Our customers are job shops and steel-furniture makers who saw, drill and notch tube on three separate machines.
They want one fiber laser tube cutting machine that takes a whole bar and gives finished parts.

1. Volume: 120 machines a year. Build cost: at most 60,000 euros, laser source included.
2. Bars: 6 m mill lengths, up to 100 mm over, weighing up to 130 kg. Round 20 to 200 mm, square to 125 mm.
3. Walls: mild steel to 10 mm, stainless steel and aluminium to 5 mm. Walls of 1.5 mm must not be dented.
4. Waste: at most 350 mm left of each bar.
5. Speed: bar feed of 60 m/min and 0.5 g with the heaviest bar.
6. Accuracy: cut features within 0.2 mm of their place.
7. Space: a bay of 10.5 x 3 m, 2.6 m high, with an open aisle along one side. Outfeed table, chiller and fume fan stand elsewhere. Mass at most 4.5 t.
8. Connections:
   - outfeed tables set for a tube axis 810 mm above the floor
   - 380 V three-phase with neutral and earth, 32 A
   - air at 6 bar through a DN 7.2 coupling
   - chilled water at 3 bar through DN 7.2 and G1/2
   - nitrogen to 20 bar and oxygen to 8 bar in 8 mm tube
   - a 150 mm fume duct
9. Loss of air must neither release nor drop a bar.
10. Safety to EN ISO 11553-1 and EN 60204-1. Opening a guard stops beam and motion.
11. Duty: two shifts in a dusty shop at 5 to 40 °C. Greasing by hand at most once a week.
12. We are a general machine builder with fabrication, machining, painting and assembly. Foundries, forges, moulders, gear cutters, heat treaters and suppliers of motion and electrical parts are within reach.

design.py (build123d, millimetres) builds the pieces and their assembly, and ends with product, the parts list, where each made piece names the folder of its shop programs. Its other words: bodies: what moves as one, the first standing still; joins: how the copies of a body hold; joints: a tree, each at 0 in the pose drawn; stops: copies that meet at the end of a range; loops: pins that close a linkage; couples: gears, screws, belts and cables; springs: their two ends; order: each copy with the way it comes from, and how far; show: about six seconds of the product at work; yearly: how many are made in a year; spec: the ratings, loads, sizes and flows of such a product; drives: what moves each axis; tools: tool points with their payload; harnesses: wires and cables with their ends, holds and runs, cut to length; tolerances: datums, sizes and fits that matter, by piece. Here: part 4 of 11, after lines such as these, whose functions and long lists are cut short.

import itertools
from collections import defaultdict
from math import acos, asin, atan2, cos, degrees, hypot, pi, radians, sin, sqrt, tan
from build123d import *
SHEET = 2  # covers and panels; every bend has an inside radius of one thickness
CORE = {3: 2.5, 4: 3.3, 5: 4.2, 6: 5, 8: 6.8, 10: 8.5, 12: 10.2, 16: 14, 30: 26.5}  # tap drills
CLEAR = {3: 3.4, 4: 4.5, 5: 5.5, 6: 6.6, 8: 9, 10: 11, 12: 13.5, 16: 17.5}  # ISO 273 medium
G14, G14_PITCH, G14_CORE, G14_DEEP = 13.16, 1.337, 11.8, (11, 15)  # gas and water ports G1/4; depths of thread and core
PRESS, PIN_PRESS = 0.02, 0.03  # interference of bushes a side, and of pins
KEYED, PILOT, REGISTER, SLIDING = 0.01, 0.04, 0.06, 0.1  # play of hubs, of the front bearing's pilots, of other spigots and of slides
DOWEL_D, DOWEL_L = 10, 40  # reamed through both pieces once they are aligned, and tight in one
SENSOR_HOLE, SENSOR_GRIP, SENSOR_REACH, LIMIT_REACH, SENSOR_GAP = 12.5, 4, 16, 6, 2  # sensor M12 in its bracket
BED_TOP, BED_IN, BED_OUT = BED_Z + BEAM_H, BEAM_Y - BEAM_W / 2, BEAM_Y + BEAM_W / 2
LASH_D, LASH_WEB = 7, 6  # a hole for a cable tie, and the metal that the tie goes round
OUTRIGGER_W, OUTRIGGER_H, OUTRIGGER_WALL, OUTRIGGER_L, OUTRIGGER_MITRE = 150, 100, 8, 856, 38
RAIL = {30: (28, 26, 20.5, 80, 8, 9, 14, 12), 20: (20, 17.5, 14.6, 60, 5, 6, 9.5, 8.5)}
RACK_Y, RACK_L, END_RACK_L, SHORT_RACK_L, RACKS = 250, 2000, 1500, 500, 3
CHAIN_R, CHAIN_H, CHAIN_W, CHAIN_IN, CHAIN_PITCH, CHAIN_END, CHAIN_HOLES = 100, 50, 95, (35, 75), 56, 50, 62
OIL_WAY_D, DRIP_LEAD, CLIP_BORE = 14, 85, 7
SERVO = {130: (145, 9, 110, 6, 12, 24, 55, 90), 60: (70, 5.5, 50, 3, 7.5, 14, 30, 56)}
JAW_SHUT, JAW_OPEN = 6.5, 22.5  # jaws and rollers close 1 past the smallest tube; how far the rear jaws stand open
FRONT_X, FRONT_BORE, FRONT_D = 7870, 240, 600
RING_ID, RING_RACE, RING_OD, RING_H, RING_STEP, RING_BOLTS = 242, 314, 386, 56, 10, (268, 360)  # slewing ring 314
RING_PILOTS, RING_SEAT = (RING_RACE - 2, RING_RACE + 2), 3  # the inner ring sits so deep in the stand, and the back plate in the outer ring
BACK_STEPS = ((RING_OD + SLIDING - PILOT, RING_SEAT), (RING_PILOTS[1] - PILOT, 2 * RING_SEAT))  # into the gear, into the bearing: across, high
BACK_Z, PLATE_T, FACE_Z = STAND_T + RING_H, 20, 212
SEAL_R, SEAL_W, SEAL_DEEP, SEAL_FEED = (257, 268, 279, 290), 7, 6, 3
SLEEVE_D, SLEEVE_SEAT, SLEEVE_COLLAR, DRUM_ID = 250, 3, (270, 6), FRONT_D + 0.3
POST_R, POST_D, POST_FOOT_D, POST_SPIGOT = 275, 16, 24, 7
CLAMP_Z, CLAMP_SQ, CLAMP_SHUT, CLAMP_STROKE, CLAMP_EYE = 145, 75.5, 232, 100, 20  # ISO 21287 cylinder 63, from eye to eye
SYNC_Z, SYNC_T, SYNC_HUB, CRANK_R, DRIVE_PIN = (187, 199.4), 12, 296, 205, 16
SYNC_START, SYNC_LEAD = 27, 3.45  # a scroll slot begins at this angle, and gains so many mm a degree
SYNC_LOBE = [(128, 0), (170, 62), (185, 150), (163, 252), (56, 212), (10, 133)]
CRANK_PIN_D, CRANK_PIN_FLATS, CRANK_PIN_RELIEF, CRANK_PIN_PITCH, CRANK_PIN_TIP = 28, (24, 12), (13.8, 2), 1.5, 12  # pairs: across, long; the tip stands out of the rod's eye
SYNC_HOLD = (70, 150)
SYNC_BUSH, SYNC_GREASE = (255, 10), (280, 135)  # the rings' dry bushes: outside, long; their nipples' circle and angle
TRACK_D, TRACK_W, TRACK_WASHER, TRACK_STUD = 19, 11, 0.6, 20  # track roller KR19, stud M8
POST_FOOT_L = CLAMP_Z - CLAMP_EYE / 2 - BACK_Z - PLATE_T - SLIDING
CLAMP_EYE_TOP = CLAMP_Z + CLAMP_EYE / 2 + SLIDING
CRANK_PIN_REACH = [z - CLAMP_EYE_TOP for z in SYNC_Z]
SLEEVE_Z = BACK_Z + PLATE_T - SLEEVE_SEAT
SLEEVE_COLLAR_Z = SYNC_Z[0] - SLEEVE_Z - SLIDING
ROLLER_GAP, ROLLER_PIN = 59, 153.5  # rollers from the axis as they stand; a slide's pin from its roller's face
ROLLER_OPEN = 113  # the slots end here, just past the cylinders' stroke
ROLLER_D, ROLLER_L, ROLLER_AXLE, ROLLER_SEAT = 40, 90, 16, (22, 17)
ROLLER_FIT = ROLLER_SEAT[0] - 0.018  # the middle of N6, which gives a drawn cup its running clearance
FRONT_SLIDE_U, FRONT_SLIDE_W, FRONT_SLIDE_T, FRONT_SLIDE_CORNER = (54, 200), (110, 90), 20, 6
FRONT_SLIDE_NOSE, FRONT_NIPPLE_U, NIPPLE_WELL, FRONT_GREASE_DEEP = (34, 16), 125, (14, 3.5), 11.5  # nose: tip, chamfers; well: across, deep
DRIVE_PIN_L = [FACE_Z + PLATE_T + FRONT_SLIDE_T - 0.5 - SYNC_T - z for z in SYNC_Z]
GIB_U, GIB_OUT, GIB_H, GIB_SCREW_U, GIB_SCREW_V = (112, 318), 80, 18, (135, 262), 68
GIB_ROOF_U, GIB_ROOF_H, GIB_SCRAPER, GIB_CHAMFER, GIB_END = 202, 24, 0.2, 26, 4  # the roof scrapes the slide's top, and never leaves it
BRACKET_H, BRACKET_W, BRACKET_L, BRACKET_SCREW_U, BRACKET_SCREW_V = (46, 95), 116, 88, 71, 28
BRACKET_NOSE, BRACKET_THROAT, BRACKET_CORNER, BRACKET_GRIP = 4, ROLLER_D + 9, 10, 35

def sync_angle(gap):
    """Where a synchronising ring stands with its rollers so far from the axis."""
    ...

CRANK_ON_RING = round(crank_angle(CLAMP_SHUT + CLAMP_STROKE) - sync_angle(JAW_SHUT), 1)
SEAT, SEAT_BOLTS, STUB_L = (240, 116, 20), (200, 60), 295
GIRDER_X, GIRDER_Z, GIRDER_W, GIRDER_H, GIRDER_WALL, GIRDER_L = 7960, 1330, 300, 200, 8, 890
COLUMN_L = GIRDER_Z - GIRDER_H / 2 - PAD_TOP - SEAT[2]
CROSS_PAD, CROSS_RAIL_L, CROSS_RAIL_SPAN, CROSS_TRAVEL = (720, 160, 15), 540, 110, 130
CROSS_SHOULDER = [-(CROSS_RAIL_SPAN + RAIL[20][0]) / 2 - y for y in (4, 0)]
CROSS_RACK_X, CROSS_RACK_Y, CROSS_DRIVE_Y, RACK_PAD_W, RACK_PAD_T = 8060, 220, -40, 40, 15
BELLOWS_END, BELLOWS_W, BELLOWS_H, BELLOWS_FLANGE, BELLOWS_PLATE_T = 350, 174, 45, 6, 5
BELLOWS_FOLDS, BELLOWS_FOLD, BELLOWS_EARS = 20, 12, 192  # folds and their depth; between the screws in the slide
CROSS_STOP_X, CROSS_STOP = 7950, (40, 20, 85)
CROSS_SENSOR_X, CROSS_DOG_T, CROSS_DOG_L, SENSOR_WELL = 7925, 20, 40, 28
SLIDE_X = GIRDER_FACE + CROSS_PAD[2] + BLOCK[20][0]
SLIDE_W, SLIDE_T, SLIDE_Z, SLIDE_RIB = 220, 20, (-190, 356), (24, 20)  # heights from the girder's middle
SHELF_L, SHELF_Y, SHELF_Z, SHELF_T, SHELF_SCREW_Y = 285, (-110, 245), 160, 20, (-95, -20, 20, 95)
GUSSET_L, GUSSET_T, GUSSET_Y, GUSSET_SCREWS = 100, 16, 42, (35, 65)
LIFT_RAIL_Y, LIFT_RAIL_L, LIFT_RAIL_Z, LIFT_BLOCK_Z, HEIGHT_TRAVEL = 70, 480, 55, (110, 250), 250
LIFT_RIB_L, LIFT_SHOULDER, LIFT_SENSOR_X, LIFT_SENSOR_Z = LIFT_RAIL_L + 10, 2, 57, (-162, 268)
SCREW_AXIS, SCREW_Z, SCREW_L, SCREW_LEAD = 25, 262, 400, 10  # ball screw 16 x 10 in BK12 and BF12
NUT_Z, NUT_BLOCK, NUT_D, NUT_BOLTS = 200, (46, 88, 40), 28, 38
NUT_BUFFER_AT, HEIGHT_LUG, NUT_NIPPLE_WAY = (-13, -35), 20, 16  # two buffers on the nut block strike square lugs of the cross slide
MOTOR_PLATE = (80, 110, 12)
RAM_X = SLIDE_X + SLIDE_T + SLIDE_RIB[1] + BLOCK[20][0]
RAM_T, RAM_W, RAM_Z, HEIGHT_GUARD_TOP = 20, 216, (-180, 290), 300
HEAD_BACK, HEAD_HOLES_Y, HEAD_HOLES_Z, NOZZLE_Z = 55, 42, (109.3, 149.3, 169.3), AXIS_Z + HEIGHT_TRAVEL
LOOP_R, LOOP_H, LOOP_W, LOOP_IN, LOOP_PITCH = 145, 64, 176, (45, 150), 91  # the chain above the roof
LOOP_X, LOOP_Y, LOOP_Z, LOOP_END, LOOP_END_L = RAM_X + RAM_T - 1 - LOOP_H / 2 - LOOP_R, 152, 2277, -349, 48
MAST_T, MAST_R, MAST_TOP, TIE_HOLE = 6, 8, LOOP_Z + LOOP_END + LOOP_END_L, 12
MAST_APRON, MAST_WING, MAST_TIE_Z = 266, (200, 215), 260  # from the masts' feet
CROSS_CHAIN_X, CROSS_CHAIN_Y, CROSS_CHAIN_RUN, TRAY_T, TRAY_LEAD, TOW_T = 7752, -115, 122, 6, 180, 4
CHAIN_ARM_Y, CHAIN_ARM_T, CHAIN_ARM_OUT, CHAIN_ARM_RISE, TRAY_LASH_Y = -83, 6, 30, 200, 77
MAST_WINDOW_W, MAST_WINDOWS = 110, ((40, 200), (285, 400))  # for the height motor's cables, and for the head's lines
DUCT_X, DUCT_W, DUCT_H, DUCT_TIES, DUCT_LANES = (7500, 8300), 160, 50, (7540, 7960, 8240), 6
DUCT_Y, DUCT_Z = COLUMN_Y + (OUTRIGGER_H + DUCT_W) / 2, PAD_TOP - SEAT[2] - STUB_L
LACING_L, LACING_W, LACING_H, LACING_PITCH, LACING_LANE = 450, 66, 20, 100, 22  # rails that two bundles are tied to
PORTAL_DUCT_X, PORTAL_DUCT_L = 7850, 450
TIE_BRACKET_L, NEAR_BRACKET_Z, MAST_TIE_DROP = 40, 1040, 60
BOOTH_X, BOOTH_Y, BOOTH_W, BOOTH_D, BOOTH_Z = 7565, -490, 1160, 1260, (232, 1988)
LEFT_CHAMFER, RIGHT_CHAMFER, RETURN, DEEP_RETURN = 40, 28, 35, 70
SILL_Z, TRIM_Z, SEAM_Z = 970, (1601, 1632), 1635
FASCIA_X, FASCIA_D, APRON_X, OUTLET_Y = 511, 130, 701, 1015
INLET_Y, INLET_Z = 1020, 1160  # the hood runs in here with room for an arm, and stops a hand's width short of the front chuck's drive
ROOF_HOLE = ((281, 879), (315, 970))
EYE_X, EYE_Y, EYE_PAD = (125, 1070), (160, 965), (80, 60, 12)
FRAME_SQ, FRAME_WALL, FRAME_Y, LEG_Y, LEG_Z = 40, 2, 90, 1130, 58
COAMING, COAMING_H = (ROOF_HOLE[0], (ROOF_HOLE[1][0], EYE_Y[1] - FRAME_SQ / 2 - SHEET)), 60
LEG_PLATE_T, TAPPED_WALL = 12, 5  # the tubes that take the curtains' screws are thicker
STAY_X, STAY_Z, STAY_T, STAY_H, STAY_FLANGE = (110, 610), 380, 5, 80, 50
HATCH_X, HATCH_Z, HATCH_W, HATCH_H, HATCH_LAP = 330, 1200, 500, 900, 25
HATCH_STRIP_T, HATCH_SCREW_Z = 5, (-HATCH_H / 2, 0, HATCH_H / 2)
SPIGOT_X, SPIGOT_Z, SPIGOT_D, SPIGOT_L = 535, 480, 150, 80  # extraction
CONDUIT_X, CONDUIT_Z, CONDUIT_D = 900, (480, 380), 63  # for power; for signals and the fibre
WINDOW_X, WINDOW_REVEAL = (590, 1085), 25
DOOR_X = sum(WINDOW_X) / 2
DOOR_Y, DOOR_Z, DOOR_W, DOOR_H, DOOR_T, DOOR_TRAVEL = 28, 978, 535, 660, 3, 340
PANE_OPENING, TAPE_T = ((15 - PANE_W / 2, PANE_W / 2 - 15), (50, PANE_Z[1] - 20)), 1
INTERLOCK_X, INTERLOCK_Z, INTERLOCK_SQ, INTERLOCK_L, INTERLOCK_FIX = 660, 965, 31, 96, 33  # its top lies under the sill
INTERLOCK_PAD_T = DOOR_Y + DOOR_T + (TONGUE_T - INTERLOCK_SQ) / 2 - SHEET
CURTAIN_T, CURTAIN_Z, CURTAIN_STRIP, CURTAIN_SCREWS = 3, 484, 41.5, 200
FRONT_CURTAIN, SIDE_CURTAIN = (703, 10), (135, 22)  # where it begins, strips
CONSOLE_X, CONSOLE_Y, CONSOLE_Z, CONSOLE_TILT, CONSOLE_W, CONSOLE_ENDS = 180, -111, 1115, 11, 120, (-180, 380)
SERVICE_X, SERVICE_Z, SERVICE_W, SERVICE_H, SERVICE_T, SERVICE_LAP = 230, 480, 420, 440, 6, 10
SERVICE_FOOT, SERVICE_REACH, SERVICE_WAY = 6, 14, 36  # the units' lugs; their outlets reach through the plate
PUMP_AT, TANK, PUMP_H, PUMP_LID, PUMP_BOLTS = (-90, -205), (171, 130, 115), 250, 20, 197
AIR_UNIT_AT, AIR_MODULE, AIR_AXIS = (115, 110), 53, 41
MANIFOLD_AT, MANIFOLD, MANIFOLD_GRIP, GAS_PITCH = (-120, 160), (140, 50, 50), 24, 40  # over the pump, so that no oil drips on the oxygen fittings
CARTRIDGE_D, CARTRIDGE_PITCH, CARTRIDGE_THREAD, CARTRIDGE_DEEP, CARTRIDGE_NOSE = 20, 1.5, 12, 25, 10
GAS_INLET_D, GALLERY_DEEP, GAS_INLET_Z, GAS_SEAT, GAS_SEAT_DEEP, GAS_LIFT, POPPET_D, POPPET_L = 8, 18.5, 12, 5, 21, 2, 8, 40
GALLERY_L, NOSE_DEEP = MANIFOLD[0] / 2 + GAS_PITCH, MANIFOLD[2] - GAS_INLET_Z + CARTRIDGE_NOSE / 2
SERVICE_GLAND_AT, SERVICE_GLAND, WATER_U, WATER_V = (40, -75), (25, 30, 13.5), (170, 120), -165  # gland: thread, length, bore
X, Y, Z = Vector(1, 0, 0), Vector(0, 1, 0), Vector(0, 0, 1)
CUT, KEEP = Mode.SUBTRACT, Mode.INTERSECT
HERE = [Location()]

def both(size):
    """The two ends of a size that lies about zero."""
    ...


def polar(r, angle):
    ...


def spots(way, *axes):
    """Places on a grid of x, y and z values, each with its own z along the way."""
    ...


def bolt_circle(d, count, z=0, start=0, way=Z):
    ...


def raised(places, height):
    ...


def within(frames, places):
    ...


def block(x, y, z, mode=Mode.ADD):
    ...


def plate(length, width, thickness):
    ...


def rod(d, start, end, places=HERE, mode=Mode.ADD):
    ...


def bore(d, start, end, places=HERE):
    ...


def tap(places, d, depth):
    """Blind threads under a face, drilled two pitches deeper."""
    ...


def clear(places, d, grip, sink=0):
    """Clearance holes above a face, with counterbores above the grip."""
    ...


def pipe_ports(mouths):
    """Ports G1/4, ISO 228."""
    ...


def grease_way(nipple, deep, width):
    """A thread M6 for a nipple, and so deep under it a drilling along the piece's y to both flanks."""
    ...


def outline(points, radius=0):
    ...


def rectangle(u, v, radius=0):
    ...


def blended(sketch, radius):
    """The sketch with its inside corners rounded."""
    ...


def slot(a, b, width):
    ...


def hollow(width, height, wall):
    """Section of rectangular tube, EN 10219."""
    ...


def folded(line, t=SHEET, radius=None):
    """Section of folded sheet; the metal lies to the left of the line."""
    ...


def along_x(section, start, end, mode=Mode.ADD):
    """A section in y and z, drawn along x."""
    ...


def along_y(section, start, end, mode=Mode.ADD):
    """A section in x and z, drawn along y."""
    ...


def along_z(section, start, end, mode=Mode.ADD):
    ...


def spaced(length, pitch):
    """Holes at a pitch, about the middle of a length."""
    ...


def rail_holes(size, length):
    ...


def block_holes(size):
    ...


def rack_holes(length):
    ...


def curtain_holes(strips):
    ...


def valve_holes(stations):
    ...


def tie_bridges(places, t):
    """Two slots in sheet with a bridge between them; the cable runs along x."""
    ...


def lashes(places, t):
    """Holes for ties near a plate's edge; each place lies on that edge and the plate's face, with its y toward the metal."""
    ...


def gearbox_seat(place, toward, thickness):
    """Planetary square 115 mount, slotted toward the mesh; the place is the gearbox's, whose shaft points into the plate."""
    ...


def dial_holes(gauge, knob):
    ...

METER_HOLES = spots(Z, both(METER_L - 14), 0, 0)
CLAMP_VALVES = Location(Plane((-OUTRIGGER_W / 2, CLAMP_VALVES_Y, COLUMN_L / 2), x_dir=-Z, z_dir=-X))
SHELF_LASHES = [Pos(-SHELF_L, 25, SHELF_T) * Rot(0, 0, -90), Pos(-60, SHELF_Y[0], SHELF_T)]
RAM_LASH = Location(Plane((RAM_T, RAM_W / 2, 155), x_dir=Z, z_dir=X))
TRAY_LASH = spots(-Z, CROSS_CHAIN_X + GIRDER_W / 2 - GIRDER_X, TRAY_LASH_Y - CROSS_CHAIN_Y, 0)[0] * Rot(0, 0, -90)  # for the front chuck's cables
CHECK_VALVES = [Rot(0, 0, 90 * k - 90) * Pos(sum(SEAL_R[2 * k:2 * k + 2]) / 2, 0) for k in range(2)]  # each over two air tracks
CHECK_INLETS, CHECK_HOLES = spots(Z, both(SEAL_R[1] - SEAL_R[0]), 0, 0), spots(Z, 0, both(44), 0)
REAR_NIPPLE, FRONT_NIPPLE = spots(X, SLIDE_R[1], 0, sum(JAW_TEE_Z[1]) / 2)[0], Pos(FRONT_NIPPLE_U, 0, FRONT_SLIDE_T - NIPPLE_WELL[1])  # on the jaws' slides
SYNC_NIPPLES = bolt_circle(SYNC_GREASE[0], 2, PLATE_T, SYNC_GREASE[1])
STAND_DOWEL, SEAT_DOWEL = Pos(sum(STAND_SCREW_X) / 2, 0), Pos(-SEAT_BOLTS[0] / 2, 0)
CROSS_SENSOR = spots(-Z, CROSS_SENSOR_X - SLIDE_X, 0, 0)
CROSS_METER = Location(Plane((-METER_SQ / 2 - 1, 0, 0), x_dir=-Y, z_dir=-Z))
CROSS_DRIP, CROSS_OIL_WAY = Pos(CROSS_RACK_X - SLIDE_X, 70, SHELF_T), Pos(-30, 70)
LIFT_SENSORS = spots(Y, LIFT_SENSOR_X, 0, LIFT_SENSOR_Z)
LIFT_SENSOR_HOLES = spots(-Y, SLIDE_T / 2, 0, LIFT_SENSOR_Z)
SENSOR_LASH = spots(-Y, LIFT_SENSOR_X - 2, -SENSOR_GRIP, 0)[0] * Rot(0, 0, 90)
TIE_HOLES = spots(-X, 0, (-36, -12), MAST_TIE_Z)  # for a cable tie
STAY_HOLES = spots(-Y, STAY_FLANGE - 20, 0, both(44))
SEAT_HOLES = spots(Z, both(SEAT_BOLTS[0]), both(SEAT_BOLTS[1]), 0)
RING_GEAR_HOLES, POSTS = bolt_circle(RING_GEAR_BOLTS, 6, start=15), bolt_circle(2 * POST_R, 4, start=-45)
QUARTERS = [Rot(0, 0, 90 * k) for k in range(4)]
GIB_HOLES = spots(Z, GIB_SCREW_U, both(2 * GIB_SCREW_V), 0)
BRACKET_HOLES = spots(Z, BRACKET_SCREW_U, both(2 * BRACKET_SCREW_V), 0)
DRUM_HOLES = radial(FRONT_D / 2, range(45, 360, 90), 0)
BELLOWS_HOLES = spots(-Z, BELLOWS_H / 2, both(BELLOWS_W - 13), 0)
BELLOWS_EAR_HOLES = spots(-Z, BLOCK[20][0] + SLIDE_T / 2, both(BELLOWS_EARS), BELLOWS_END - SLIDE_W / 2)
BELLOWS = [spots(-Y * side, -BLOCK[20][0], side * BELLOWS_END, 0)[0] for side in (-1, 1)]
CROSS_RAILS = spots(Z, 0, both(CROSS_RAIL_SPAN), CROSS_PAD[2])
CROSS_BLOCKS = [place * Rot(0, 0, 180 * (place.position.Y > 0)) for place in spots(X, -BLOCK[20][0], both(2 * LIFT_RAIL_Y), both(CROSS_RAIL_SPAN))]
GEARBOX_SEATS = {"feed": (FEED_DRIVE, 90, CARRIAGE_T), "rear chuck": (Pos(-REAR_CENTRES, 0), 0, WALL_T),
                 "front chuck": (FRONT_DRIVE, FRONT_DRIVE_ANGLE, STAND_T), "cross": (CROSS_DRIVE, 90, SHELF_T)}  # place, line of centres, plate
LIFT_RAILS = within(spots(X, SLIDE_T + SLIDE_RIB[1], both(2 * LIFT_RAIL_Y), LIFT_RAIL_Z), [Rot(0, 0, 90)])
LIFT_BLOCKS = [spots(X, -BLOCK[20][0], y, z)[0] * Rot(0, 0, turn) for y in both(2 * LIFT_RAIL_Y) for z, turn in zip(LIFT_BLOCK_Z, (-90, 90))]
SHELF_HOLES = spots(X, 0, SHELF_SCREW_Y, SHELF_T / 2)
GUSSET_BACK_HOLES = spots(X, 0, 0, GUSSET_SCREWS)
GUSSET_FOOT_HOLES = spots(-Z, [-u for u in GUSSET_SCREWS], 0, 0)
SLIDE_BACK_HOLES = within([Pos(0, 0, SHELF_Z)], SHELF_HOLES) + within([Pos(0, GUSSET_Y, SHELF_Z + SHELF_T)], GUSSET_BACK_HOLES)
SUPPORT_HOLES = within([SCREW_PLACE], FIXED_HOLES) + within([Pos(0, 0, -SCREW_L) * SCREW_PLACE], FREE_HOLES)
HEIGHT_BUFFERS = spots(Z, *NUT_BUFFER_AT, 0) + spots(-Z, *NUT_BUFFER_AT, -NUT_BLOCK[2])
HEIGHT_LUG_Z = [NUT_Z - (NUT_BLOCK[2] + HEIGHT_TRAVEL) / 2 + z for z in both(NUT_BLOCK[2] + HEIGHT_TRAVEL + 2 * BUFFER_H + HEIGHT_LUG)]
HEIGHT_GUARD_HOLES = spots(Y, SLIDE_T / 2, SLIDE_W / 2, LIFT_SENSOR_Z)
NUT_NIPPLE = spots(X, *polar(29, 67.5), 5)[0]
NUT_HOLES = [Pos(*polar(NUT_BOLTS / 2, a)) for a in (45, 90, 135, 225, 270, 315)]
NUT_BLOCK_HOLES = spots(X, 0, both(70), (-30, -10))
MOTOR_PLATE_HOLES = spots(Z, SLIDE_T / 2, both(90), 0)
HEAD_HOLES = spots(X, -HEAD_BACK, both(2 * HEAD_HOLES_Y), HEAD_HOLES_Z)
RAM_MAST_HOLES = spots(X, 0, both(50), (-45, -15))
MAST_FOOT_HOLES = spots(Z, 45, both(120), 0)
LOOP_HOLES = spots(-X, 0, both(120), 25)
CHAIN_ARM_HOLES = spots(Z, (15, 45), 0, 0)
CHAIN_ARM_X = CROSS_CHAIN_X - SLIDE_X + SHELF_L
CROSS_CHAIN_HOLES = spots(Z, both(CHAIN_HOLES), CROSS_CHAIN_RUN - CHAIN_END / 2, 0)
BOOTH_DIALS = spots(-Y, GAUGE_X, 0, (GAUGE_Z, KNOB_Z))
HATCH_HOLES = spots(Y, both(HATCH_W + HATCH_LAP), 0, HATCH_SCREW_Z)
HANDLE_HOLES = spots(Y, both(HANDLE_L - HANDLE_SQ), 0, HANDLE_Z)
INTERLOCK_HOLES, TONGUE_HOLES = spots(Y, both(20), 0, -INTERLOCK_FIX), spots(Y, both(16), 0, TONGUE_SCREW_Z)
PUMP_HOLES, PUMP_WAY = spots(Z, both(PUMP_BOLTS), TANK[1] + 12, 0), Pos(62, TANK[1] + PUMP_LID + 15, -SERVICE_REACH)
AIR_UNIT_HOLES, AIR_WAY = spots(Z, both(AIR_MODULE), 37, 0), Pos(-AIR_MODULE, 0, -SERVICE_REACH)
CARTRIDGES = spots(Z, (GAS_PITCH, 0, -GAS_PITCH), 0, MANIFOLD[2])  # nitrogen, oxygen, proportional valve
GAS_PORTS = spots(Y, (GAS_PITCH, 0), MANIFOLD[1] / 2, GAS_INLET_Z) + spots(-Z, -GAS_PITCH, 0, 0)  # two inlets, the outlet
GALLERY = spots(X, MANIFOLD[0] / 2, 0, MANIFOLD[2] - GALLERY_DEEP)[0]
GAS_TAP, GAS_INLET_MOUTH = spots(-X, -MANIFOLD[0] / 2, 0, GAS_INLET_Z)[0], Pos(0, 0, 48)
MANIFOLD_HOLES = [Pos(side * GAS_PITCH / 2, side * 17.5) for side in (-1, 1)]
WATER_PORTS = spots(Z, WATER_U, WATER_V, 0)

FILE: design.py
def make_chuck_back_plate():
    """Four pilot holes place the posts. Its two spigots centre it in the bearing and the gear on it; they and the air seals' face are turned after welding."""
    with BuildPart() as back:
        rod(FRONT_D, 0, PLATE_T)
        for d, height in BACK_STEPS:
            rod(d, -height, 0)
            chamfer(back.edges().sort_by(Axis.Z)[0], 0.5)
        bore(FRONT_BORE, -2 * RING_SEAT, PLATE_T)
        bore(SLEEVE_D, PLATE_T - SLEEVE_SEAT, PLATE_T)
        clear(bolt_circle(RING_BOLTS[1], 12, -RING_SEAT), 10, RING_SEAT + PLATE_T - 11, 11)
        clear(RING_GEAR_HOLES, 8, PLATE_T - 9, 9)
        bore(SEAL_FEED, 0, PLATE_T, within(CHECK_VALVES, CHECK_INLETS))
        bore(POST_D, PLATE_T - POST_SPIGOT - 1, PLATE_T, POSTS)
        tap(raised(within(CHECK_VALVES, CHECK_HOLES), PLATE_T), 4, 10)
    return back.part


def make_chuck_post():
    """Spaces the two plates; a clamp cylinder swings on two of the four."""
    length = FACE_Z - BACK_Z - PLATE_T
    with BuildPart() as post:
        rod(POST_FOOT_D, 0, POST_FOOT_L)
        rod(POST_D - REGISTER, -POST_SPIGOT, length)
        tap(spots(Z, 0, 0, length), 8, 16)
    return post.part


def make_post_spacer():
    """Keeps a clamp cylinder's eye down on its post's foot."""
    return ring(POST_FOOT_D, POST_D, FACE_Z - CLAMP_EYE_TOP)


def make_chuck_sleeve():
    """The synchronising rings turn on it, between its collar and the face plate."""
    length = FACE_Z + SLEEVE_SEAT - SLEEVE_Z - 0.2
    with BuildPart() as sleeve:
        rod(SLEEVE_D - REGISTER, 0, length)
        chamfer(sleeve.edges().filter_by(GeomType.CIRCLE), 0.8)
        rod(SLEEVE_COLLAR[0], SLEEVE_COLLAR_Z - SLEEVE_COLLAR[1], SLEEVE_COLLAR_Z)
        bore(FRONT_BORE, 0, length)
    return sleeve.part


def scroll_slot(width):
    """An Archimedean spiral, laid in tangent arcs."""
    gaps = [JAW_SHUT - 1 + (ROLLER_OPEN - JAW_SHUT + 1) * k / 6 for k in range(7)]
    points = [polar(gap + ROLLER_PIN, -sync_angle(gap)) for gap in gaps]
    heading = polar(1, degrees(atan2(gaps[0] + ROLLER_PIN, degrees(SYNC_LEAD))) - sync_angle(gaps[0]))
    with BuildSketch() as sketch:
        with BuildLine(mode=Mode.PRIVATE) as middle:
            for ends in zip(points, points[1:]):
                heading = TangentArc(*ends, tangent=heading) % 1
        SlotArc(middle.wire(), width)
    return sketch.sketch


def make_synchronising_ring():
    """Turned by its crank, the two scroll slots move a pair of slides equally, with the same leverage on every size of tube."""
    with BuildPart() as ring:
        with BuildSketch(mode=Mode.PRIVATE) as shape:
            Circle(SYNC_HUB / 2)
            with Locations(*QUARTERS[::2]):
                add(outline(SYNC_LOBE, 16))
        along_z(blended(shape.sketch, 10), 0, SYNC_T)
        for turn in QUARTERS[::2]:
            along_z(turn * scroll_slot(TRACK_D + SLIDING), 0, SYNC_T, CUT)
        bore(SYNC_BUSH[0] - 2 * PRESS, 0, SYNC_T)
        bore(CORE[6], 0, SYNC_T, bolt_circle(SYNC_GREASE[0], 2, start=SYNC_GREASE[1] - 90 + SYNC_START))  # with the jaws shut, grease passes on between the rings
        bore(DRIVE_PIN, 0, SYNC_T, [Pos(polar(CRANK_R, CRANK_ON_RING))])  # M16 x 1.5 for the crank pin
        clear(within(QUARTERS[::2], [Pos(SYNC_HOLD)]), 8, SYNC_T)  # to hold it while it is milled
    return ring.part


def crank_pin(reach):
    """Its shoulder is screwed hard against a ring, which is z = 0, and reaches to the rod's eye."""
    (flats, long), (relief, wide) = CRANK_PIN_FLATS, CRANK_PIN_RELIEF
    with BuildPart() as pin:
        rod(DRIVE_PIN, 1 - SYNC_T, reach + CLAMP_EYE + CRANK_PIN_TIP)
        chamfer(pin.edges().filter_by(GeomType.CIRCLE), 1)
        rod(CRANK_PIN_D, 0, reach)
        revolve(Plane.XZ * rectangle((relief / 2, DRIVE_PIN), (-wide, 0)), Axis.Z, mode=CUT)
        with Locations(*QUARTERS[::2]):
            block(both(CRANK_PIN_D), (flats / 2, CRANK_PIN_D), (reach - long, reach), CUT)
    return pin.part


def make_short_crank_pin():
    return crank_pin(CRANK_PIN_REACH[0])


def make_long_crank_pin():
    return crank_pin(CRANK_PIN_REACH[1])


def make_chuck_face_plate():
    with BuildPart() as face:
        rod(FRONT_D, 0, PLATE_T)
        bore(FRONT_BORE, 0, PLATE_T)
        bore(SLEEVE_D, 0, SLEEVE_SEAT)
        for turn in QUARTERS:  # the slides' pins pass here
            along_z(turn * slot((ROLLER_PIN + JAW_SHUT, 0), (ROLLER_PIN + ROLLER_OPEN, 0), DRIVE_PIN + 4), 0, PLATE_T, CUT)
        bore(8, 0, PLATE_T, within(QUARTERS, GIB_HOLES))
        bore(6, -8, 0, SYNC_NIPPLES)
        bore(CORE[6], -PLATE_T, 0, SYNC_NIPPLES)
        clear(POSTS, 8, PLATE_T - 9, 9)
        tap(within([Pos(0, 0, PLATE_T / 2)], DRUM_HOLES), 5, 10)
    return face.part


def make_chuck_drum():
    length = FACE_Z + PLATE_T - BACK_Z - SHEET
    with BuildPart() as drum:
        rod(DRUM_ID + 2 * SHEET, -length, 0)
        bore(DRUM_ID, -length, 0)
        bore(CLEAR[5], -1, SHEET + 1, within([Pos(0, 0, -PLATE_T / 2)], DRUM_HOLES))
    return drum.part


def make_jaw_guide():
    """Both gibs of a slide, and a roof over its tail that keeps the face plate's slot shut on every size of tube; x is the radius."""
    (inner, outer), (foot, neck) = GIB_U, FRONT_SLIDE_W
    half = [(inner, GIB_OUT), (outer - GIB_CHAMFER, GIB_OUT), (outer, GIB_OUT - GIB_CHAMFER)]
    with BuildPart() as guide:
        along_z(outline([(u, -v) for u, v in half] + half[::-1]), 0, GIB_ROOF_H)
        block((inner, GIB_ROOF_U), both(2 * GIB_OUT), (GIB_H, GIB_ROOF_H), CUT)
        for width, height in ((foot, FRONT_SLIDE_T / 2), (neck + 1, FRONT_SLIDE_T + GIB_SCRAPER)):
            along_z(rectangle((0, outer - GIB_END), both(width), FRONT_SLIDE_CORNER), 0, height, CUT)
        clear(GIB_HOLES, 8, GIB_H - 8.5, GIB_ROOF_H)
    return guide.part


def make_front_slide():
    """x runs outward from its roller's face. Nose and tail cover the face plate's slot."""
    (tip, bevel), tail, wing = FRONT_SLIDE_NOSE, FRONT_SLIDE_U[1], (FRONT_SLIDE_W[0] - SLIDING) / 2
    half = [(tip, wing - bevel), (tip + bevel, wing), (tail, wing)]
    with BuildPart() as slide:
        along_z(outline([(u, -v) for u, v in half] + half[::-1], FRONT_SLIDE_CORNER), SLIDING / 2, (FRONT_SLIDE_T - SLIDING) / 2)
        along_z(rectangle(FRONT_SLIDE_U, both(FRONT_SLIDE_W[1]), FRONT_SLIDE_CORNER), SLIDING / 2, FRONT_SLIDE_T)
        bore(10, 0, FRONT_SLIDE_T, BRACKET_HOLES)
        bore(DRIVE_PIN - PIN_PRESS, 0, FRONT_SLIDE_T, [Pos(ROLLER_PIN, 0)])
        bore(NIPPLE_WELL[0], 0, NIPPLE_WELL[1], [FRONT_NIPPLE])
        grease_way(FRONT_NIPPLE, FRONT_GREASE_DEEP, FRONT_SLIDE_W[0])
    return slide.part


def drive_pin(length):
    """Pressed into a slide, it carries the track roller at z = 0."""
    with BuildPart() as pin:
        rod(DRIVE_PIN, 0, length)
        chamfer(pin.edges().filter_by(GeomType.CIRCLE), 0.5)
        tap(spots(-Z, 0, 0, 0), 8, TRACK_STUD + 2)
    return pin.part


def make_long_drive_pin():
    return drive_pin(DRIVE_PIN_L[0])


def make_short_drive_pin():
    return drive_pin(DRIVE_PIN_L[1])


def roller_bracket(height):
    """The high pair reaches over the low pair, so that all four rollers close on small tube. Each is trued on a test bar, within its screws' holes."""
    with BuildPart() as bracket:
        block((BRACKET_NOSE, BRACKET_L), both(BRACKET_W), (0, height))
        if height > BRACKET_H[0]:
            block((0, FRONT_SLIDE_U[0]), both(BRACKET_W), (0, height - BRACKET_H[0]), CUT)
        along_z(rectangle((-ROLLER_D, BRACKET_THROAT), both(ROLLER_L + 1), BRACKET_CORNER), 0, height, CUT)
        bore(ROLLER_AXLE - PIN_PRESS, *both(BRACKET_W), spots(Y, ROLLER_D / 2, 0, height - BRACKET_H[0] / 2))
        clear(BRACKET_HOLES, 10, BRACKET_GRIP, height - BRACKET_GRIP)
    return bracket.part


def make_low_roller_bracket():
    return roller_bracket(BRACKET_H[0])


def make_high_roller_bracket():
    return roller_bracket(BRACKET_H[1])


def make_chuck_roller():
    with BuildPart() as roller:
        rod(ROLLER_D, *both(ROLLER_L))
        chamfer(roller.edges().filter_by(GeomType.CIRCLE), 1)
        bore(ROLLER_AXLE + 2, *both(ROLLER_L))
        bore(ROLLER_FIT, ROLLER_L / 2 - ROLLER_SEAT[1], ROLLER_L / 2, HERE + spots(-Z, 0, 0, 0))  # two needle bearings HK1616
    return roller.part


def make_roller_axle():
    with BuildPart() as axle:
        rod(ROLLER_AXLE, *both(BRACKET_W))
        chamfer(axle.edges().filter_by(GeomType.CIRCLE), 1)
    return axle.part


# ---------------------------------------------------------------- Portal and slides
def upright(length):
    with BuildPart() as tube:
        along_z(hollow(OUTRIGGER_W, OUTRIGGER_H, OUTRIGGER_WALL), 0, length)
        bore(10, -OUTRIGGER_WALL, 0, spots(X, OUTRIGGER_W / 2, 0, length / 2))  # vent
    return tube.part


def make_portal_stub():
    return upright(STUB_L)


def make_portal_column():
    with BuildPart() as column:
        add(upright(COLUMN_L))
        bore(5, -OUTRIGGER_WALL, 0, within([CLAMP_VALVES], valve_holes(2)))
    return column.part


def make_portal_seat():
    with BuildPart() as seat:
        plate(*SEAT)
        bore(16, 0, SEAT[2], SEAT_HOLES)
        bore(DOWEL_D - PIN_PRESS, 0, SEAT[2], [SEAT_DOWEL])
    return seat.part


def make_portal_foot():
    with BuildPart() as foot:
        plate(*SEAT)
        clear(SEAT_HOLES, 16, SEAT[2])
        bore(DOWEL_D, 0, SEAT[2], [SEAT_DOWEL])
    return foot.part


def make_portal_girder():
    with BuildPart() as girder:
        along_y(hollow(GIRDER_W, GIRDER_H, GIRDER_WALL), *both(GIRDER_L))
    return girder.part


def make_cross_rail_pad():
    """Rail bed 20, twice; the lower rail lies on a shoulder."""
    length, width, t = CROSS_PAD
    with BuildPart() as pad:
        plate(length, width, t)
        block(both(CROSS_RAIL_L), CROSS_SHOULDER, (t, t + 3))
        tap(within(CROSS_RAILS, rail_holes(20, CROSS_RAIL_L)), 5, 10)
    return pad.part


def make_cross_rack_pad():
    with BuildPart() as pad:
        block((0, SHORT_RACK_L), (-10, RACK_PAD_W - 10), (-RACK_PAD_T, 0))
        bore(6, -RACK_PAD_T, 0, rack_holes(SHORT_RACK_L))
    return pad.part


def make_bellows_plate():
    with BuildPart() as end:
        block((0, BELLOWS_H), both(BELLOWS_W), (-BELLOWS_PLATE_T, 0))
        clear(BELLOWS_HOLES, 5, BELLOWS_PLATE_T)
    return end.part


def make_cross_stop():
    with BuildPart() as stop:
        plate(*CROSS_STOP)
        bore(6, *both(CROSS_STOP[1]), spots(Y, 0, 0, SHELF_Z + SHELF_T / 2 - GIRDER_H / 2))
    return stop.part


def make_cross_dog():
    """Marks an end of the cross travel."""
    with BuildPart() as dog:
        plate(CROSS_DOG_T, CROSS_DOG_L, SHELF_Z - GIRDER_H / 2 - SENSOR_REACH - SENSOR_GAP)
    return dog.part


def make_cross_chain_tray():
    wall = GIRDER_X - GIRDER_W / 2 - CROSS_CHAIN_X
    with BuildPart() as tray:
        block((-wall, wall), (-CROSS_TRAVEL, CROSS_CHAIN_RUN + TRAY_LEAD), (0, TRAY_T))
        clear(CROSS_CHAIN_HOLES, 6, TRAY_T)
        lashes([TRAY_LASH], TRAY_T)
    return tray.part


def make_portal_duct():
    """Shields the console's cables where they cross over the front chuck."""
    return frame_tube(PORTAL_DUCT_L)


def lacing(length):
    """Stands on its legs; a bundle is tied along each side of it."""
    left, right = both(LACING_W)
    with BuildPart() as rail:
        along_x(folded([(right, 0), (right, LACING_H), (left, LACING_H), (left, 0)]), *both(length))
        tie_bridges(spots(Z, spaced(length + LACING_PITCH / 2, LACING_PITCH), both(LACING_LANE), LACING_H), SHEET)
    return rail.part


def make_lacing_rail():
    return lacing(LACING_L)


def make_tie_bracket():
    return lacing(TIE_BRACKET_L)


def make_cross_slide():
    """x = 0 on the cross blocks, z = 0 between their rails. The two ribs are rail bed 20."""
    with BuildPart() as slide:
        block((0, SLIDE_T), both(SLIDE_W), SLIDE_Z)
        with Locations(*spots(Z, SLIDE_T, both(2 * LIFT_RAIL_Y), LIFT_RAIL_Z)):
            block((0, SLIDE_RIB[1]), both(SLIDE_RIB[0]), both(LIFT_RIB_L))
        with Locations((SLIDE_T + SLIDE_RIB[1], LIFT_RAIL_Y, LIFT_RAIL_Z)):  # the far rail's datum edge
            block((0, LIFT_SHOULDER), (RAIL[20][0] / 2, SLIDE_RIB[0] / 2), both(LIFT_RIB_L))
        with Locations(*spots(X, SLIDE_T, NUT_BUFFER_AT[1], HEIGHT_LUG_Z)):
            plate(HEIGHT_LUG, HEIGHT_LUG, SLIDE_RIB[1])
        tap(within(LIFT_RAILS, rail_holes(20, LIFT_RAIL_L)) + within(BELLOWS, BELLOWS_EAR_HOLES), 5, 13)
        clear(within(CROSS_BLOCKS, block_holes(20)), 5, 11, SLIDE_T - 11)
        clear(SLIDE_BACK_HOLES, 8, SLIDE_T - 9, 9)
        bore(6, -SLIDE_T, 0, SUPPORT_HOLES)
        tap(raised(MOTOR_PLATE_HOLES, SLIDE_Z[1]), 8, 20)
        tap(raised(LIFT_SENSOR_HOLES, SLIDE_W / 2) + HEIGHT_GUARD_HOLES, 6, 14)
    return slide.part


def bellows_notch():
    return rectangle((-SLIDE_T, SLIDE_T + 2), both(BELLOWS_EARS + 20), 2)


def make_sensor_bracket():
    """Closes the near side of the height axis; its two sensors see the height blocks at the ends of their travel."""
    with BuildPart() as bracket:
        along_y(rectangle((0, LIFT_SENSOR_X + 15), (SLIDE_Z[0], HEIGHT_GUARD_TOP), 5), -SENSOR_GRIP, 0)
        along_y(bellows_notch(), -SENSOR_GRIP, 0, CUT)
        bore(SENSOR_HOLE, -SENSOR_GRIP, 0, LIFT_SENSORS)
        clear(LIFT_SENSOR_HOLES, 6, SENSOR_GRIP)
        bore(LASH_D, -SENSOR_GRIP, 0, within([SENSOR_LASH], spots(Z, 0, both(LASH_D + LASH_WEB), 0)))
    return bracket.part


def make_height_guard():
    """Closes the far side and the bottom of the height axis against spatter; the slide and its mast close the front."""
    near, far = both(SLIDE_W)
    with BuildPart() as guard:
        along_x(folded([(far, HEIGHT_GUARD_TOP), (far, SLIDE_Z[0] - SHEET), (near, SLIDE_Z[0] - SHEET)]), 0, RAM_X - SLIDE_X - 1)
        along_y(bellows_notch(), far, far + SHEET, CUT)
        clear(HEIGHT_GUARD_HOLES, 6, SHEET)
    return guard.part


def make_drive_shelf():
    with BuildPart() as shelf:
        block((-SHELF_L, 0), SHELF_Y, (0, SHELF_T))
        gearbox_seat(*GEARBOX_SEATS["cross"])
        tap(SHELF_HOLES, 8, 18)
        clear(within([Pos(0, GUSSET_Y, SHELF_T)], GUSSET_FOOT_HOLES), 8, SHELF_T - 9, 9)
        bore(8, 0, SHELF_T, within([Pos(LOOP_X - LOOP_R - LOOP_H / 2 - SLIDE_X, LOOP_Y)], MAST_FOOT_HOLES))
        bore(6, 0, SHELF_T, within([Pos(-SHELF_L, CHAIN_ARM_Y)], CHAIN_ARM_HOLES))
        bore(SENSOR_HOLE, -SHELF_T, 0, CROSS_SENSOR)
        bore(SENSOR_WELL, -SHELF_T, -SENSOR_GRIP, CROSS_SENSOR)
        bore(8, -SHELF_T, 0, [CROSS_DRIP])
        bore(OIL_WAY_D, 0, SHELF_T, [CROSS_OIL_WAY])
        tap(within([CROSS_METER], METER_HOLES), 5, 12)
        lashes(SHELF_LASHES, SHELF_T)
    return shelf.part


def make_shelf_gusset():
    with BuildPart() as gusset:
        along_y(outline([(0, 0), (0, GUSSET_L), (-15, GUSSET_L), (-GUSSET_L, 15), (-GUSSET_L, 0)]), *both(GUSSET_T))
        tap(GUSSET_BACK_HOLES + GUSSET_FOOT_HOLES, 8, 18)
    return gusset.part


def make_height_motor_plate():
    """Servo 60 input."""
    length, width, t = MOTOR_PLATE
    axis = [Pos(SLIDE_T + SCREW_AXIS, 0)]
    with BuildPart() as mount:
        block((0, length), both(width), (0, t))
        bore(SERVO[60][2], 0, t, axis)
        bore(5, 0, t, within(axis, bolt_circle(SERVO[60][0], 4, start=45)))
        clear(MOTOR_PLATE_HOLES, 8, t)
    return mount.part


def make_nut_block():
    depth, width, height = NUT_BLOCK
    with BuildPart() as holder:
        block((SCREW_AXIS - depth, SCREW_AXIS), both(width), (-height, 0))
        bore(NUT_D, -height, 0)
        tap(NUT_HOLES, 5, 12)
        bore(6, -height, 0, HEIGHT_BUFFERS[:1])
        tap(raised(NUT_BLOCK_HOLES, SCREW_AXIS), 6, 14)
    return holder.part

def make_height_slide():
    """Covers rails and screw over their whole width."""
    with BuildPart() as slide:
        along_x(rectangle(both(RAM_W), RAM_Z, 12), 0, RAM_T)
        bore(NUT_NIPPLE_WAY, *both(4 * RAM_T), [Pos(0, 0, NUT_Z) * NUT_NIPPLE])  # for the grease gun
        clear(within(LIFT_BLOCKS, block_holes(20)), 5, 11, RAM_T - 11)
        clear(within([Pos(0, 0, NUT_Z)], NUT_BLOCK_HOLES), 6, RAM_T - 7, 7)
        bore(6, -RAM_T, 0, within([Pos(RAM_T + HEAD_BACK, 0, NOZZLE_Z - GIRDER_Z)], HEAD_HOLES) + within([Pos(RAM_T, 0, RAM_Z[1])], RAM_MAST_HOLES))
        lashes([RAM_LASH], RAM_T)
    return slide.part


def make_fixed_chain_mast():
    foot = GIRDER_Z + SHELF_Z + SHELF_T
    with BuildPart() as mast:
        along_y(folded([(-MAST_T, MAST_TOP - foot), (-MAST_T, 0), (65, 0)], MAST_T, MAST_R), *both(LOOP_W))
        clear(MAST_FOOT_HOLES + within([Pos(0, 0, LOOP_Z + LOOP_END - foot)], LOOP_HOLES), 8, MAST_T)
        bore(TIE_HOLE, 0, MAST_T, TIE_HOLES)
        for window in MAST_WINDOWS:
            along_x(rectangle(both(MAST_WINDOW_W), window, 20), -MAST_T, 0, CUT)
    return mast.part


def make_moving_chain_mast():
    """Its apron covers rails and screw when the slide is down."""
    foot, (near, far) = GIRDER_Z + RAM_Z[1], (LOOP_Y + y for y in both(LOOP_W))
    top, (left, right) = MAST_TOP - foot, both(RAM_W)
    with BuildPart() as mast:
        along_x(outline([(left, -60), (right, -60), (right, MAST_WING[0]), (far, MAST_WING[1]), (far, top), (near, top), (near, MAST_APRON),
                         (left, MAST_APRON)], 8), 0, MAST_T)
        clear(RAM_MAST_HOLES, 6, MAST_T)
        clear(within([Pos(MAST_T, LOOP_Y, LOOP_Z + LOOP_END - foot)], LOOP_HOLES), 8, MAST_T)
    return mast.part


def make_cross_chain_arm():
    """Rises from the shelf to the chain's moving end, which hangs under its top."""
    (near, far), chain = both(CHAIN_END), Pos(CHAIN_ARM_X, CROSS_CHAIN_Y - CHAIN_ARM_Y, CHAIN_ARM_RISE)
    line = [(CHAIN_ARM_X - CHAIN_W / 2, CHAIN_ARM_RISE), (-CHAIN_ARM_OUT, CHAIN_ARM_RISE), (-CHAIN_ARM_OUT, 0), (60, 0)]
    tail = chain.position.Y + CROSS_CHAIN_RUN
    with BuildPart() as arm:
        along_y(folded(line, CHAIN_ARM_T), near, tail)
        along_z(rectangle((CHAIN_ARM_X + CHAIN_W / 2, 100), (far, 2 * tail), 5), 0, CHAIN_ARM_RISE + CHAIN_ARM_T, CUT)  # for the cross motor's cables
        clear(CHAIN_ARM_HOLES, 6, CHAIN_ARM_T)
        bore(6, 0, CHAIN_ARM_T, within([chain], CROSS_CHAIN_HOLES))
    return arm.part


# ---------------------------------------------------------------- Enclosure; panels have z = 0 at the sill
LOW, HIGH = (z - SILL_Z for z in BOOTH_Z)
CORNER_LINE = [(BOOTH_W - RIGHT_CHAMFER, 0), (BOOTH_W, RIGHT_CHAMFER), (BOOTH_W, FASCIA_D)]


def make_front_panel():
    corner = [(0, DEEP_RETURN), (0, LEFT_CHAMFER), (LEFT_CHAMFER, 0)]
    with BuildPart() as panel:
        along_z(folded([*corner, (APRON_X, 0), (APRON_X, DEEP_RETURN)]), LOW, 0)
        along_z(folded([*corner, (FASCIA_X, 0), (FASCIA_X, RETURN)]), 0, HIGH)
        block((FASCIA_X - 3 * SHEET, FASCIA_X), (0, RETURN), (0, SHEET), CUT)  # bend relief
        dial_holes(*within([Pos(0, 0, -SILL_Z)], BOOTH_DIALS))
        way_in = rectangle([CONSOLE_X + x for x in both(CONSOLE_W - 16)], (CONSOLE_Z - SILL_Z - 100, CONSOLE_Z - SILL_Z + 330), 10)
        along_y(way_in, 0, SHEET, CUT)  # behind the console
    return panel.part


def make_left_wall():
    back, lintel = BOOTH_D - SHEET, INLET_Z - SILL_Z
    past, over = DUCT_Y + DUCT_W / 2 + 5 - BOOTH_Y, DUCT_Z + DUCT_H + 5 - SILL_Z  # round the cable tray
    with BuildPart() as wall:
        along_x(outline([(DEEP_RETURN, lintel), (INLET_Y, lintel), (INLET_Y, over), (past, over), (past, LOW), (back, LOW), (back, HIGH), (DEEP_RETURN, HIGH)]), 0, SHEET)
    return wall.part


def make_back_wall():
    hatch, well = Pos(HATCH_X, -SHEET, HATCH_Z - SILL_Z), [both(size - 2 * SERVICE_LAP) for size in (SERVICE_W, SERVICE_H)]
    with BuildPart() as wall:
        block((0, BOOTH_W), (-SHEET, 0), (LOW, HIGH))
        along_y(Pos(HATCH_X, HATCH_Z - SILL_Z) * rectangle(both(HATCH_W), both(HATCH_H), 10), -SHEET, 0, CUT)
        along_y(Pos(SERVICE_X, SERVICE_Z - SILL_Z) * rectangle(*well, 10), -SHEET, 0, CUT)
        clear(within([hatch], HATCH_HOLES), 5, SHEET)
        bore(SPIGOT_D - 2 * SHEET, -SHEET, 0, spots(Y, SPIGOT_X, 0, SPIGOT_Z - SILL_Z))
        bore(CONDUIT_D + 1, -SHEET, 0, spots(Y, CONDUIT_X, 0, [z - SILL_Z for z in CONDUIT_Z]))
    return wall.part


def make_hatch_strip():
    """Stiffens a side of the hatchway, and takes the hatch's screws."""
    with BuildPart() as strip:
        block(both(HATCH_LAP), (-HATCH_STRIP_T, 0), both(HATCH_H + 2 * HATCH_LAP))
        bore(5, -HATCH_STRIP_T, 0, spots(Y, 0, 0, HATCH_SCREW_Z))
    return strip.part


def make_service_plate():
    """Air, oil, gas and water come in here; z = 0 on its outer face."""
    with BuildPart() as panel:
        along_z(rectangle(both(SERVICE_W), both(SERVICE_H), 10), -SERVICE_T, 0)
        for at, holes, way in ((PUMP_AT, PUMP_HOLES, PUMP_WAY), (AIR_UNIT_AT, AIR_UNIT_HOLES, AIR_WAY), (MANIFOLD_AT, MANIFOLD_HOLES, GAS_PORTS[-1])):
            bore(6, -SERVICE_T, 0, within([Pos(at)], holes))
            bore(SERVICE_WAY, *both(2 * SERVICE_REACH), [Pos(at) * way])
        bore(G14, -SERVICE_T, 0, WATER_PORTS)
        bore(SERVICE_GLAND[0], -SERVICE_T, 0, [Pos(SERVICE_GLAND_AT)])
    return panel.part


def make_gas_manifold():
    """Each gas comes in under its valve's seat; the gallery leads it on to the proportional valve, whose nose opens to the outlet and the transmitter."""
    with BuildPart() as manifold:
        plate(*MANIFOLD)
        bore(CARTRIDGE_D, -CARTRIDGE_THREAD, 0, CARTRIDGES)
        bore(CARTRIDGE_D - CARTRIDGE_PITCH, -CARTRIDGE_DEEP, 0, CARTRIDGES)
        bore(CARTRIDGE_NOSE, -NOSE_DEEP, 0, CARTRIDGES)
        pipe_ports([*GAS_PORTS, GALLERY, GAS_TAP])
        bore(GAS_SEAT, GAS_PITCH - MANIFOLD[0] / 2, 0, [GAS_TAP])
        bore(GAS_INLET_D, -MANIFOLD[1] / 2, 0, GAS_PORTS[:2])
        bore(G14_CORE, -GALLERY_L, 0, [GALLERY])
        clear(MANIFOLD_HOLES, 6, MANIFOLD_GRIP, MANIFOLD[2] - MANIFOLD_GRIP)
    return manifold.part


def make_interlock_pad():
    with BuildPart() as pad:
        block(both(40), (-INTERLOCK_PAD_T, 0), [z - INTERLOCK_FIX for z in both(40)])
        bore(4, -INTERLOCK_PAD_T, 0, INTERLOCK_HOLES)
    return pad.part


def make_rear_hatch():
    with BuildPart() as hatch:
        along_y(rectangle(both(HATCH_W + 2 * HATCH_LAP), both(HATCH_H + 2 * HATCH_LAP), 10), 0, SHEET)
        clear(HATCH_HOLES, 5, SHEET)
    return hatch.part


def make_extraction_spigot():
    with BuildPart() as spigot:
        rod(SPIGOT_D, 0, SPIGOT_L)
        bore(SPIGOT_D - 2 * SHEET, 0, SPIGOT_L)
    return spigot.part


def make_right_wall():
    with BuildPart() as wall:
        block((-SHEET, 0), (FASCIA_D, BOOTH_D - SHEET), (0, SEAM_Z - SILL_Z - 1.5))
        along_z(folded([(-RETURN, OUTLET_Y), (0, OUTLET_Y), (0, BOOTH_D - SHEET)]), LOW, 0)
        block((-RETURN, 0), (OUTLET_Y, OUTLET_Y + 3 * SHEET), (-SHEET, 0), CUT)  # bend relief
    return wall.part


def make_upper_right_wall():
    with BuildPart() as wall:
        block((-SHEET, 0), (FASCIA_D, BOOTH_D - SHEET), (1.5, BOOTH_Z[1] - SEAM_Z))
    return wall.part


def make_roof():
    with BuildPart() as roof:
        along_z(outline([(0, LEFT_CHAMFER), (LEFT_CHAMFER, 0), *CORNER_LINE[:2], (BOOTH_W, BOOTH_D), (0, BOOTH_D)]), 0, SHEET)
        along_z(rectangle(*ROOF_HOLE, 5), 0, SHEET, CUT)
        clear(spots(Z, EYE_X, EYE_Y, 0), 12, SHEET)
    return roof.part


def make_roof_coaming():
    """Two of them frame the chain's opening from below; they stiffen it and catch stray light."""
    (left, right), (front, back) = (both(end - start) for start, end in COAMING)
    with BuildPart() as coaming:
        along_z(folded([(right + SHEET, front), (left, front), (left, back)]), -COAMING_H, 0)
    return coaming.part


def make_eye_pad():
    with BuildPart() as pad:
        plate(*EYE_PAD)
        bore(12, 0, EYE_PAD[2])
    return pad.part


def frame_tube(length, wall=FRAME_WALL):
    with BuildPart() as tube:
        along_z(hollow(FRAME_SQ, FRAME_SQ, wall), 0, length)
    return tube.part


def make_enclosure_leg():
    return frame_tube(BOOTH_Z[1] - LEG_Z)


def make_leg_plate():
    with BuildPart() as end:
        block(both(FRAME_SQ), both(FRAME_SQ), (-LEG_PLATE_T, 0))
        bore(12, -LEG_PLATE_T, 0)
    return end.part


def make_roof_rail():
    return frame_tube(LEG_Y - FRAME_SQ / 2 - FRAME_Y)


def make_sill_rail():
    start, strips = SIDE_CURTAIN
    with BuildPart() as rail:
        add(frame_tube(LEG_Y - FRAME_SQ / 2 - FRAME_Y, TAPPED_WALL))
        bore(5, -TAPPED_WALL, 0, spots(-X, -FRAME_SQ / 2, 0, [start - FRAME_Y + u for u in curtain_holes(strips)]))
    return rail.part


def make_roof_bar():
    start = SHEET + FRAME_SQ
    with BuildPart() as bar:
        add(frame_tube(BOOTH_W - 2 * start))
        bore(CLEAR[12], -FRAME_WALL, 0, spots(Y, 0, FRAME_SQ / 2, [x - start for x in EYE_X]))
    return bar.part


def make_curtain_rail():
    start, strips = FRONT_CURTAIN
    with BuildPart() as rail:
        add(frame_tube(BOOTH_W - SHEET - FRAME_SQ - start, TAPPED_WALL))
        bore(5, -TAPPED_WALL, 0, spots(-X, -FRAME_SQ / 2, 0, curtain_holes(strips)))
    return rail.part


def curtain(strips, ear=0):
    """Rubber sheet, slit into strips up to its rail; y = 0 on its screws. Two hang back to back, so that each covers the other's slits."""
    low, top, length = CURTAIN_Z - SILL_Z - FRAME_SQ / 2, -FRAME_SQ / 2, strips * CURTAIN_STRIP
    with BuildPart() as sheet:
        block((0, length), (low, 15), (0, CURTAIN_T))
        block((-ear, length + ear), (low, top - 0.5), (0, CURTAIN_T))  # an ear closes the corner
        with Locations(*[((k - 0.25) * CURTAIN_STRIP, 0) for k in range(1, strips)]):
            block(both(2), (low, top), (0, CURTAIN_T), CUT)
        clear(spots(Z, curtain_holes(strips), 0, 0), 5, CURTAIN_T)
    return sheet.part


def curtain_strip(strips):
    with BuildPart() as strip:
        block((0, strips * CURTAIN_STRIP), both(25), (0, SHEET))
        clear(spots(Z, curtain_holes(strips), 0, 0), 5, SHEET)
    return strip.part


def make_front_curtain():
    return curtain(FRONT_CURTAIN[1])


def make_side_curtain():
    return curtain(SIDE_CURTAIN[1], CURTAIN_STRIP)


def make_front_curtain_strip():
    return curtain_strip(FRONT_CURTAIN[1])


def make_side_curtain_strip():
    return curtain_strip(SIDE_CURTAIN[1])


def fascia(line, height):
    with BuildPart() as sheet:
        along_z(folded([(x - line[0][0], y) for x, y in line]), 0, height)
    return sheet.part


def make_fascia_header():
    return fascia([(FASCIA_X, RETURN), (FASCIA_X, 0), *CORNER_LINE], BOOTH_Z[1] - TRIM_Z[1])


def make_fascia_trim():
    return fascia([(FASCIA_X, RETURN), (FASCIA_X, 0), *CORNER_LINE], TRIM_Z[1] - TRIM_Z[0])


def make_left_jamb():
    return fascia([(FASCIA_X, RETURN), (FASCIA_X, 0), (WINDOW_X[0], 0), (WINDOW_X[0], WINDOW_REVEAL)], TRIM_Z[0] - SILL_Z)


def make_right_jamb():
    return fascia([(WINDOW_X[1], WINDOW_REVEAL), (WINDOW_X[1], 0), *CORNER_LINE], TRIM_Z[0] - SILL_Z)


def make_enclosure_stay():
    """y = 0 on the bed's side."""
    panel = BOOTH_Y + SHEET + BED_OUT
    with BuildPart() as stay:
        along_z(folded([(-STAY_FLANGE, panel), (0, panel), (0, -STAY_T), (STAY_FLANGE, -STAY_T)], STAY_T), *both(STAY_H))
        clear(STAY_HOLES, 10, STAY_T)
    return stay.part


def make_door_frame():
    with BuildPart() as frame:
        block(both(DOOR_W), (0, DOOR_T), (0, DOOR_H))
        along_y(rectangle(*PANE_OPENING, 10), 0, DOOR_T, CUT)
        bore(4, 0, DOOR_T, within([Pos(INTERLOCK_X - DOOR_X, 0)], TONGUE_HOLES))
        clear(HANDLE_HOLES, 8, DOOR_T)
    return frame.part
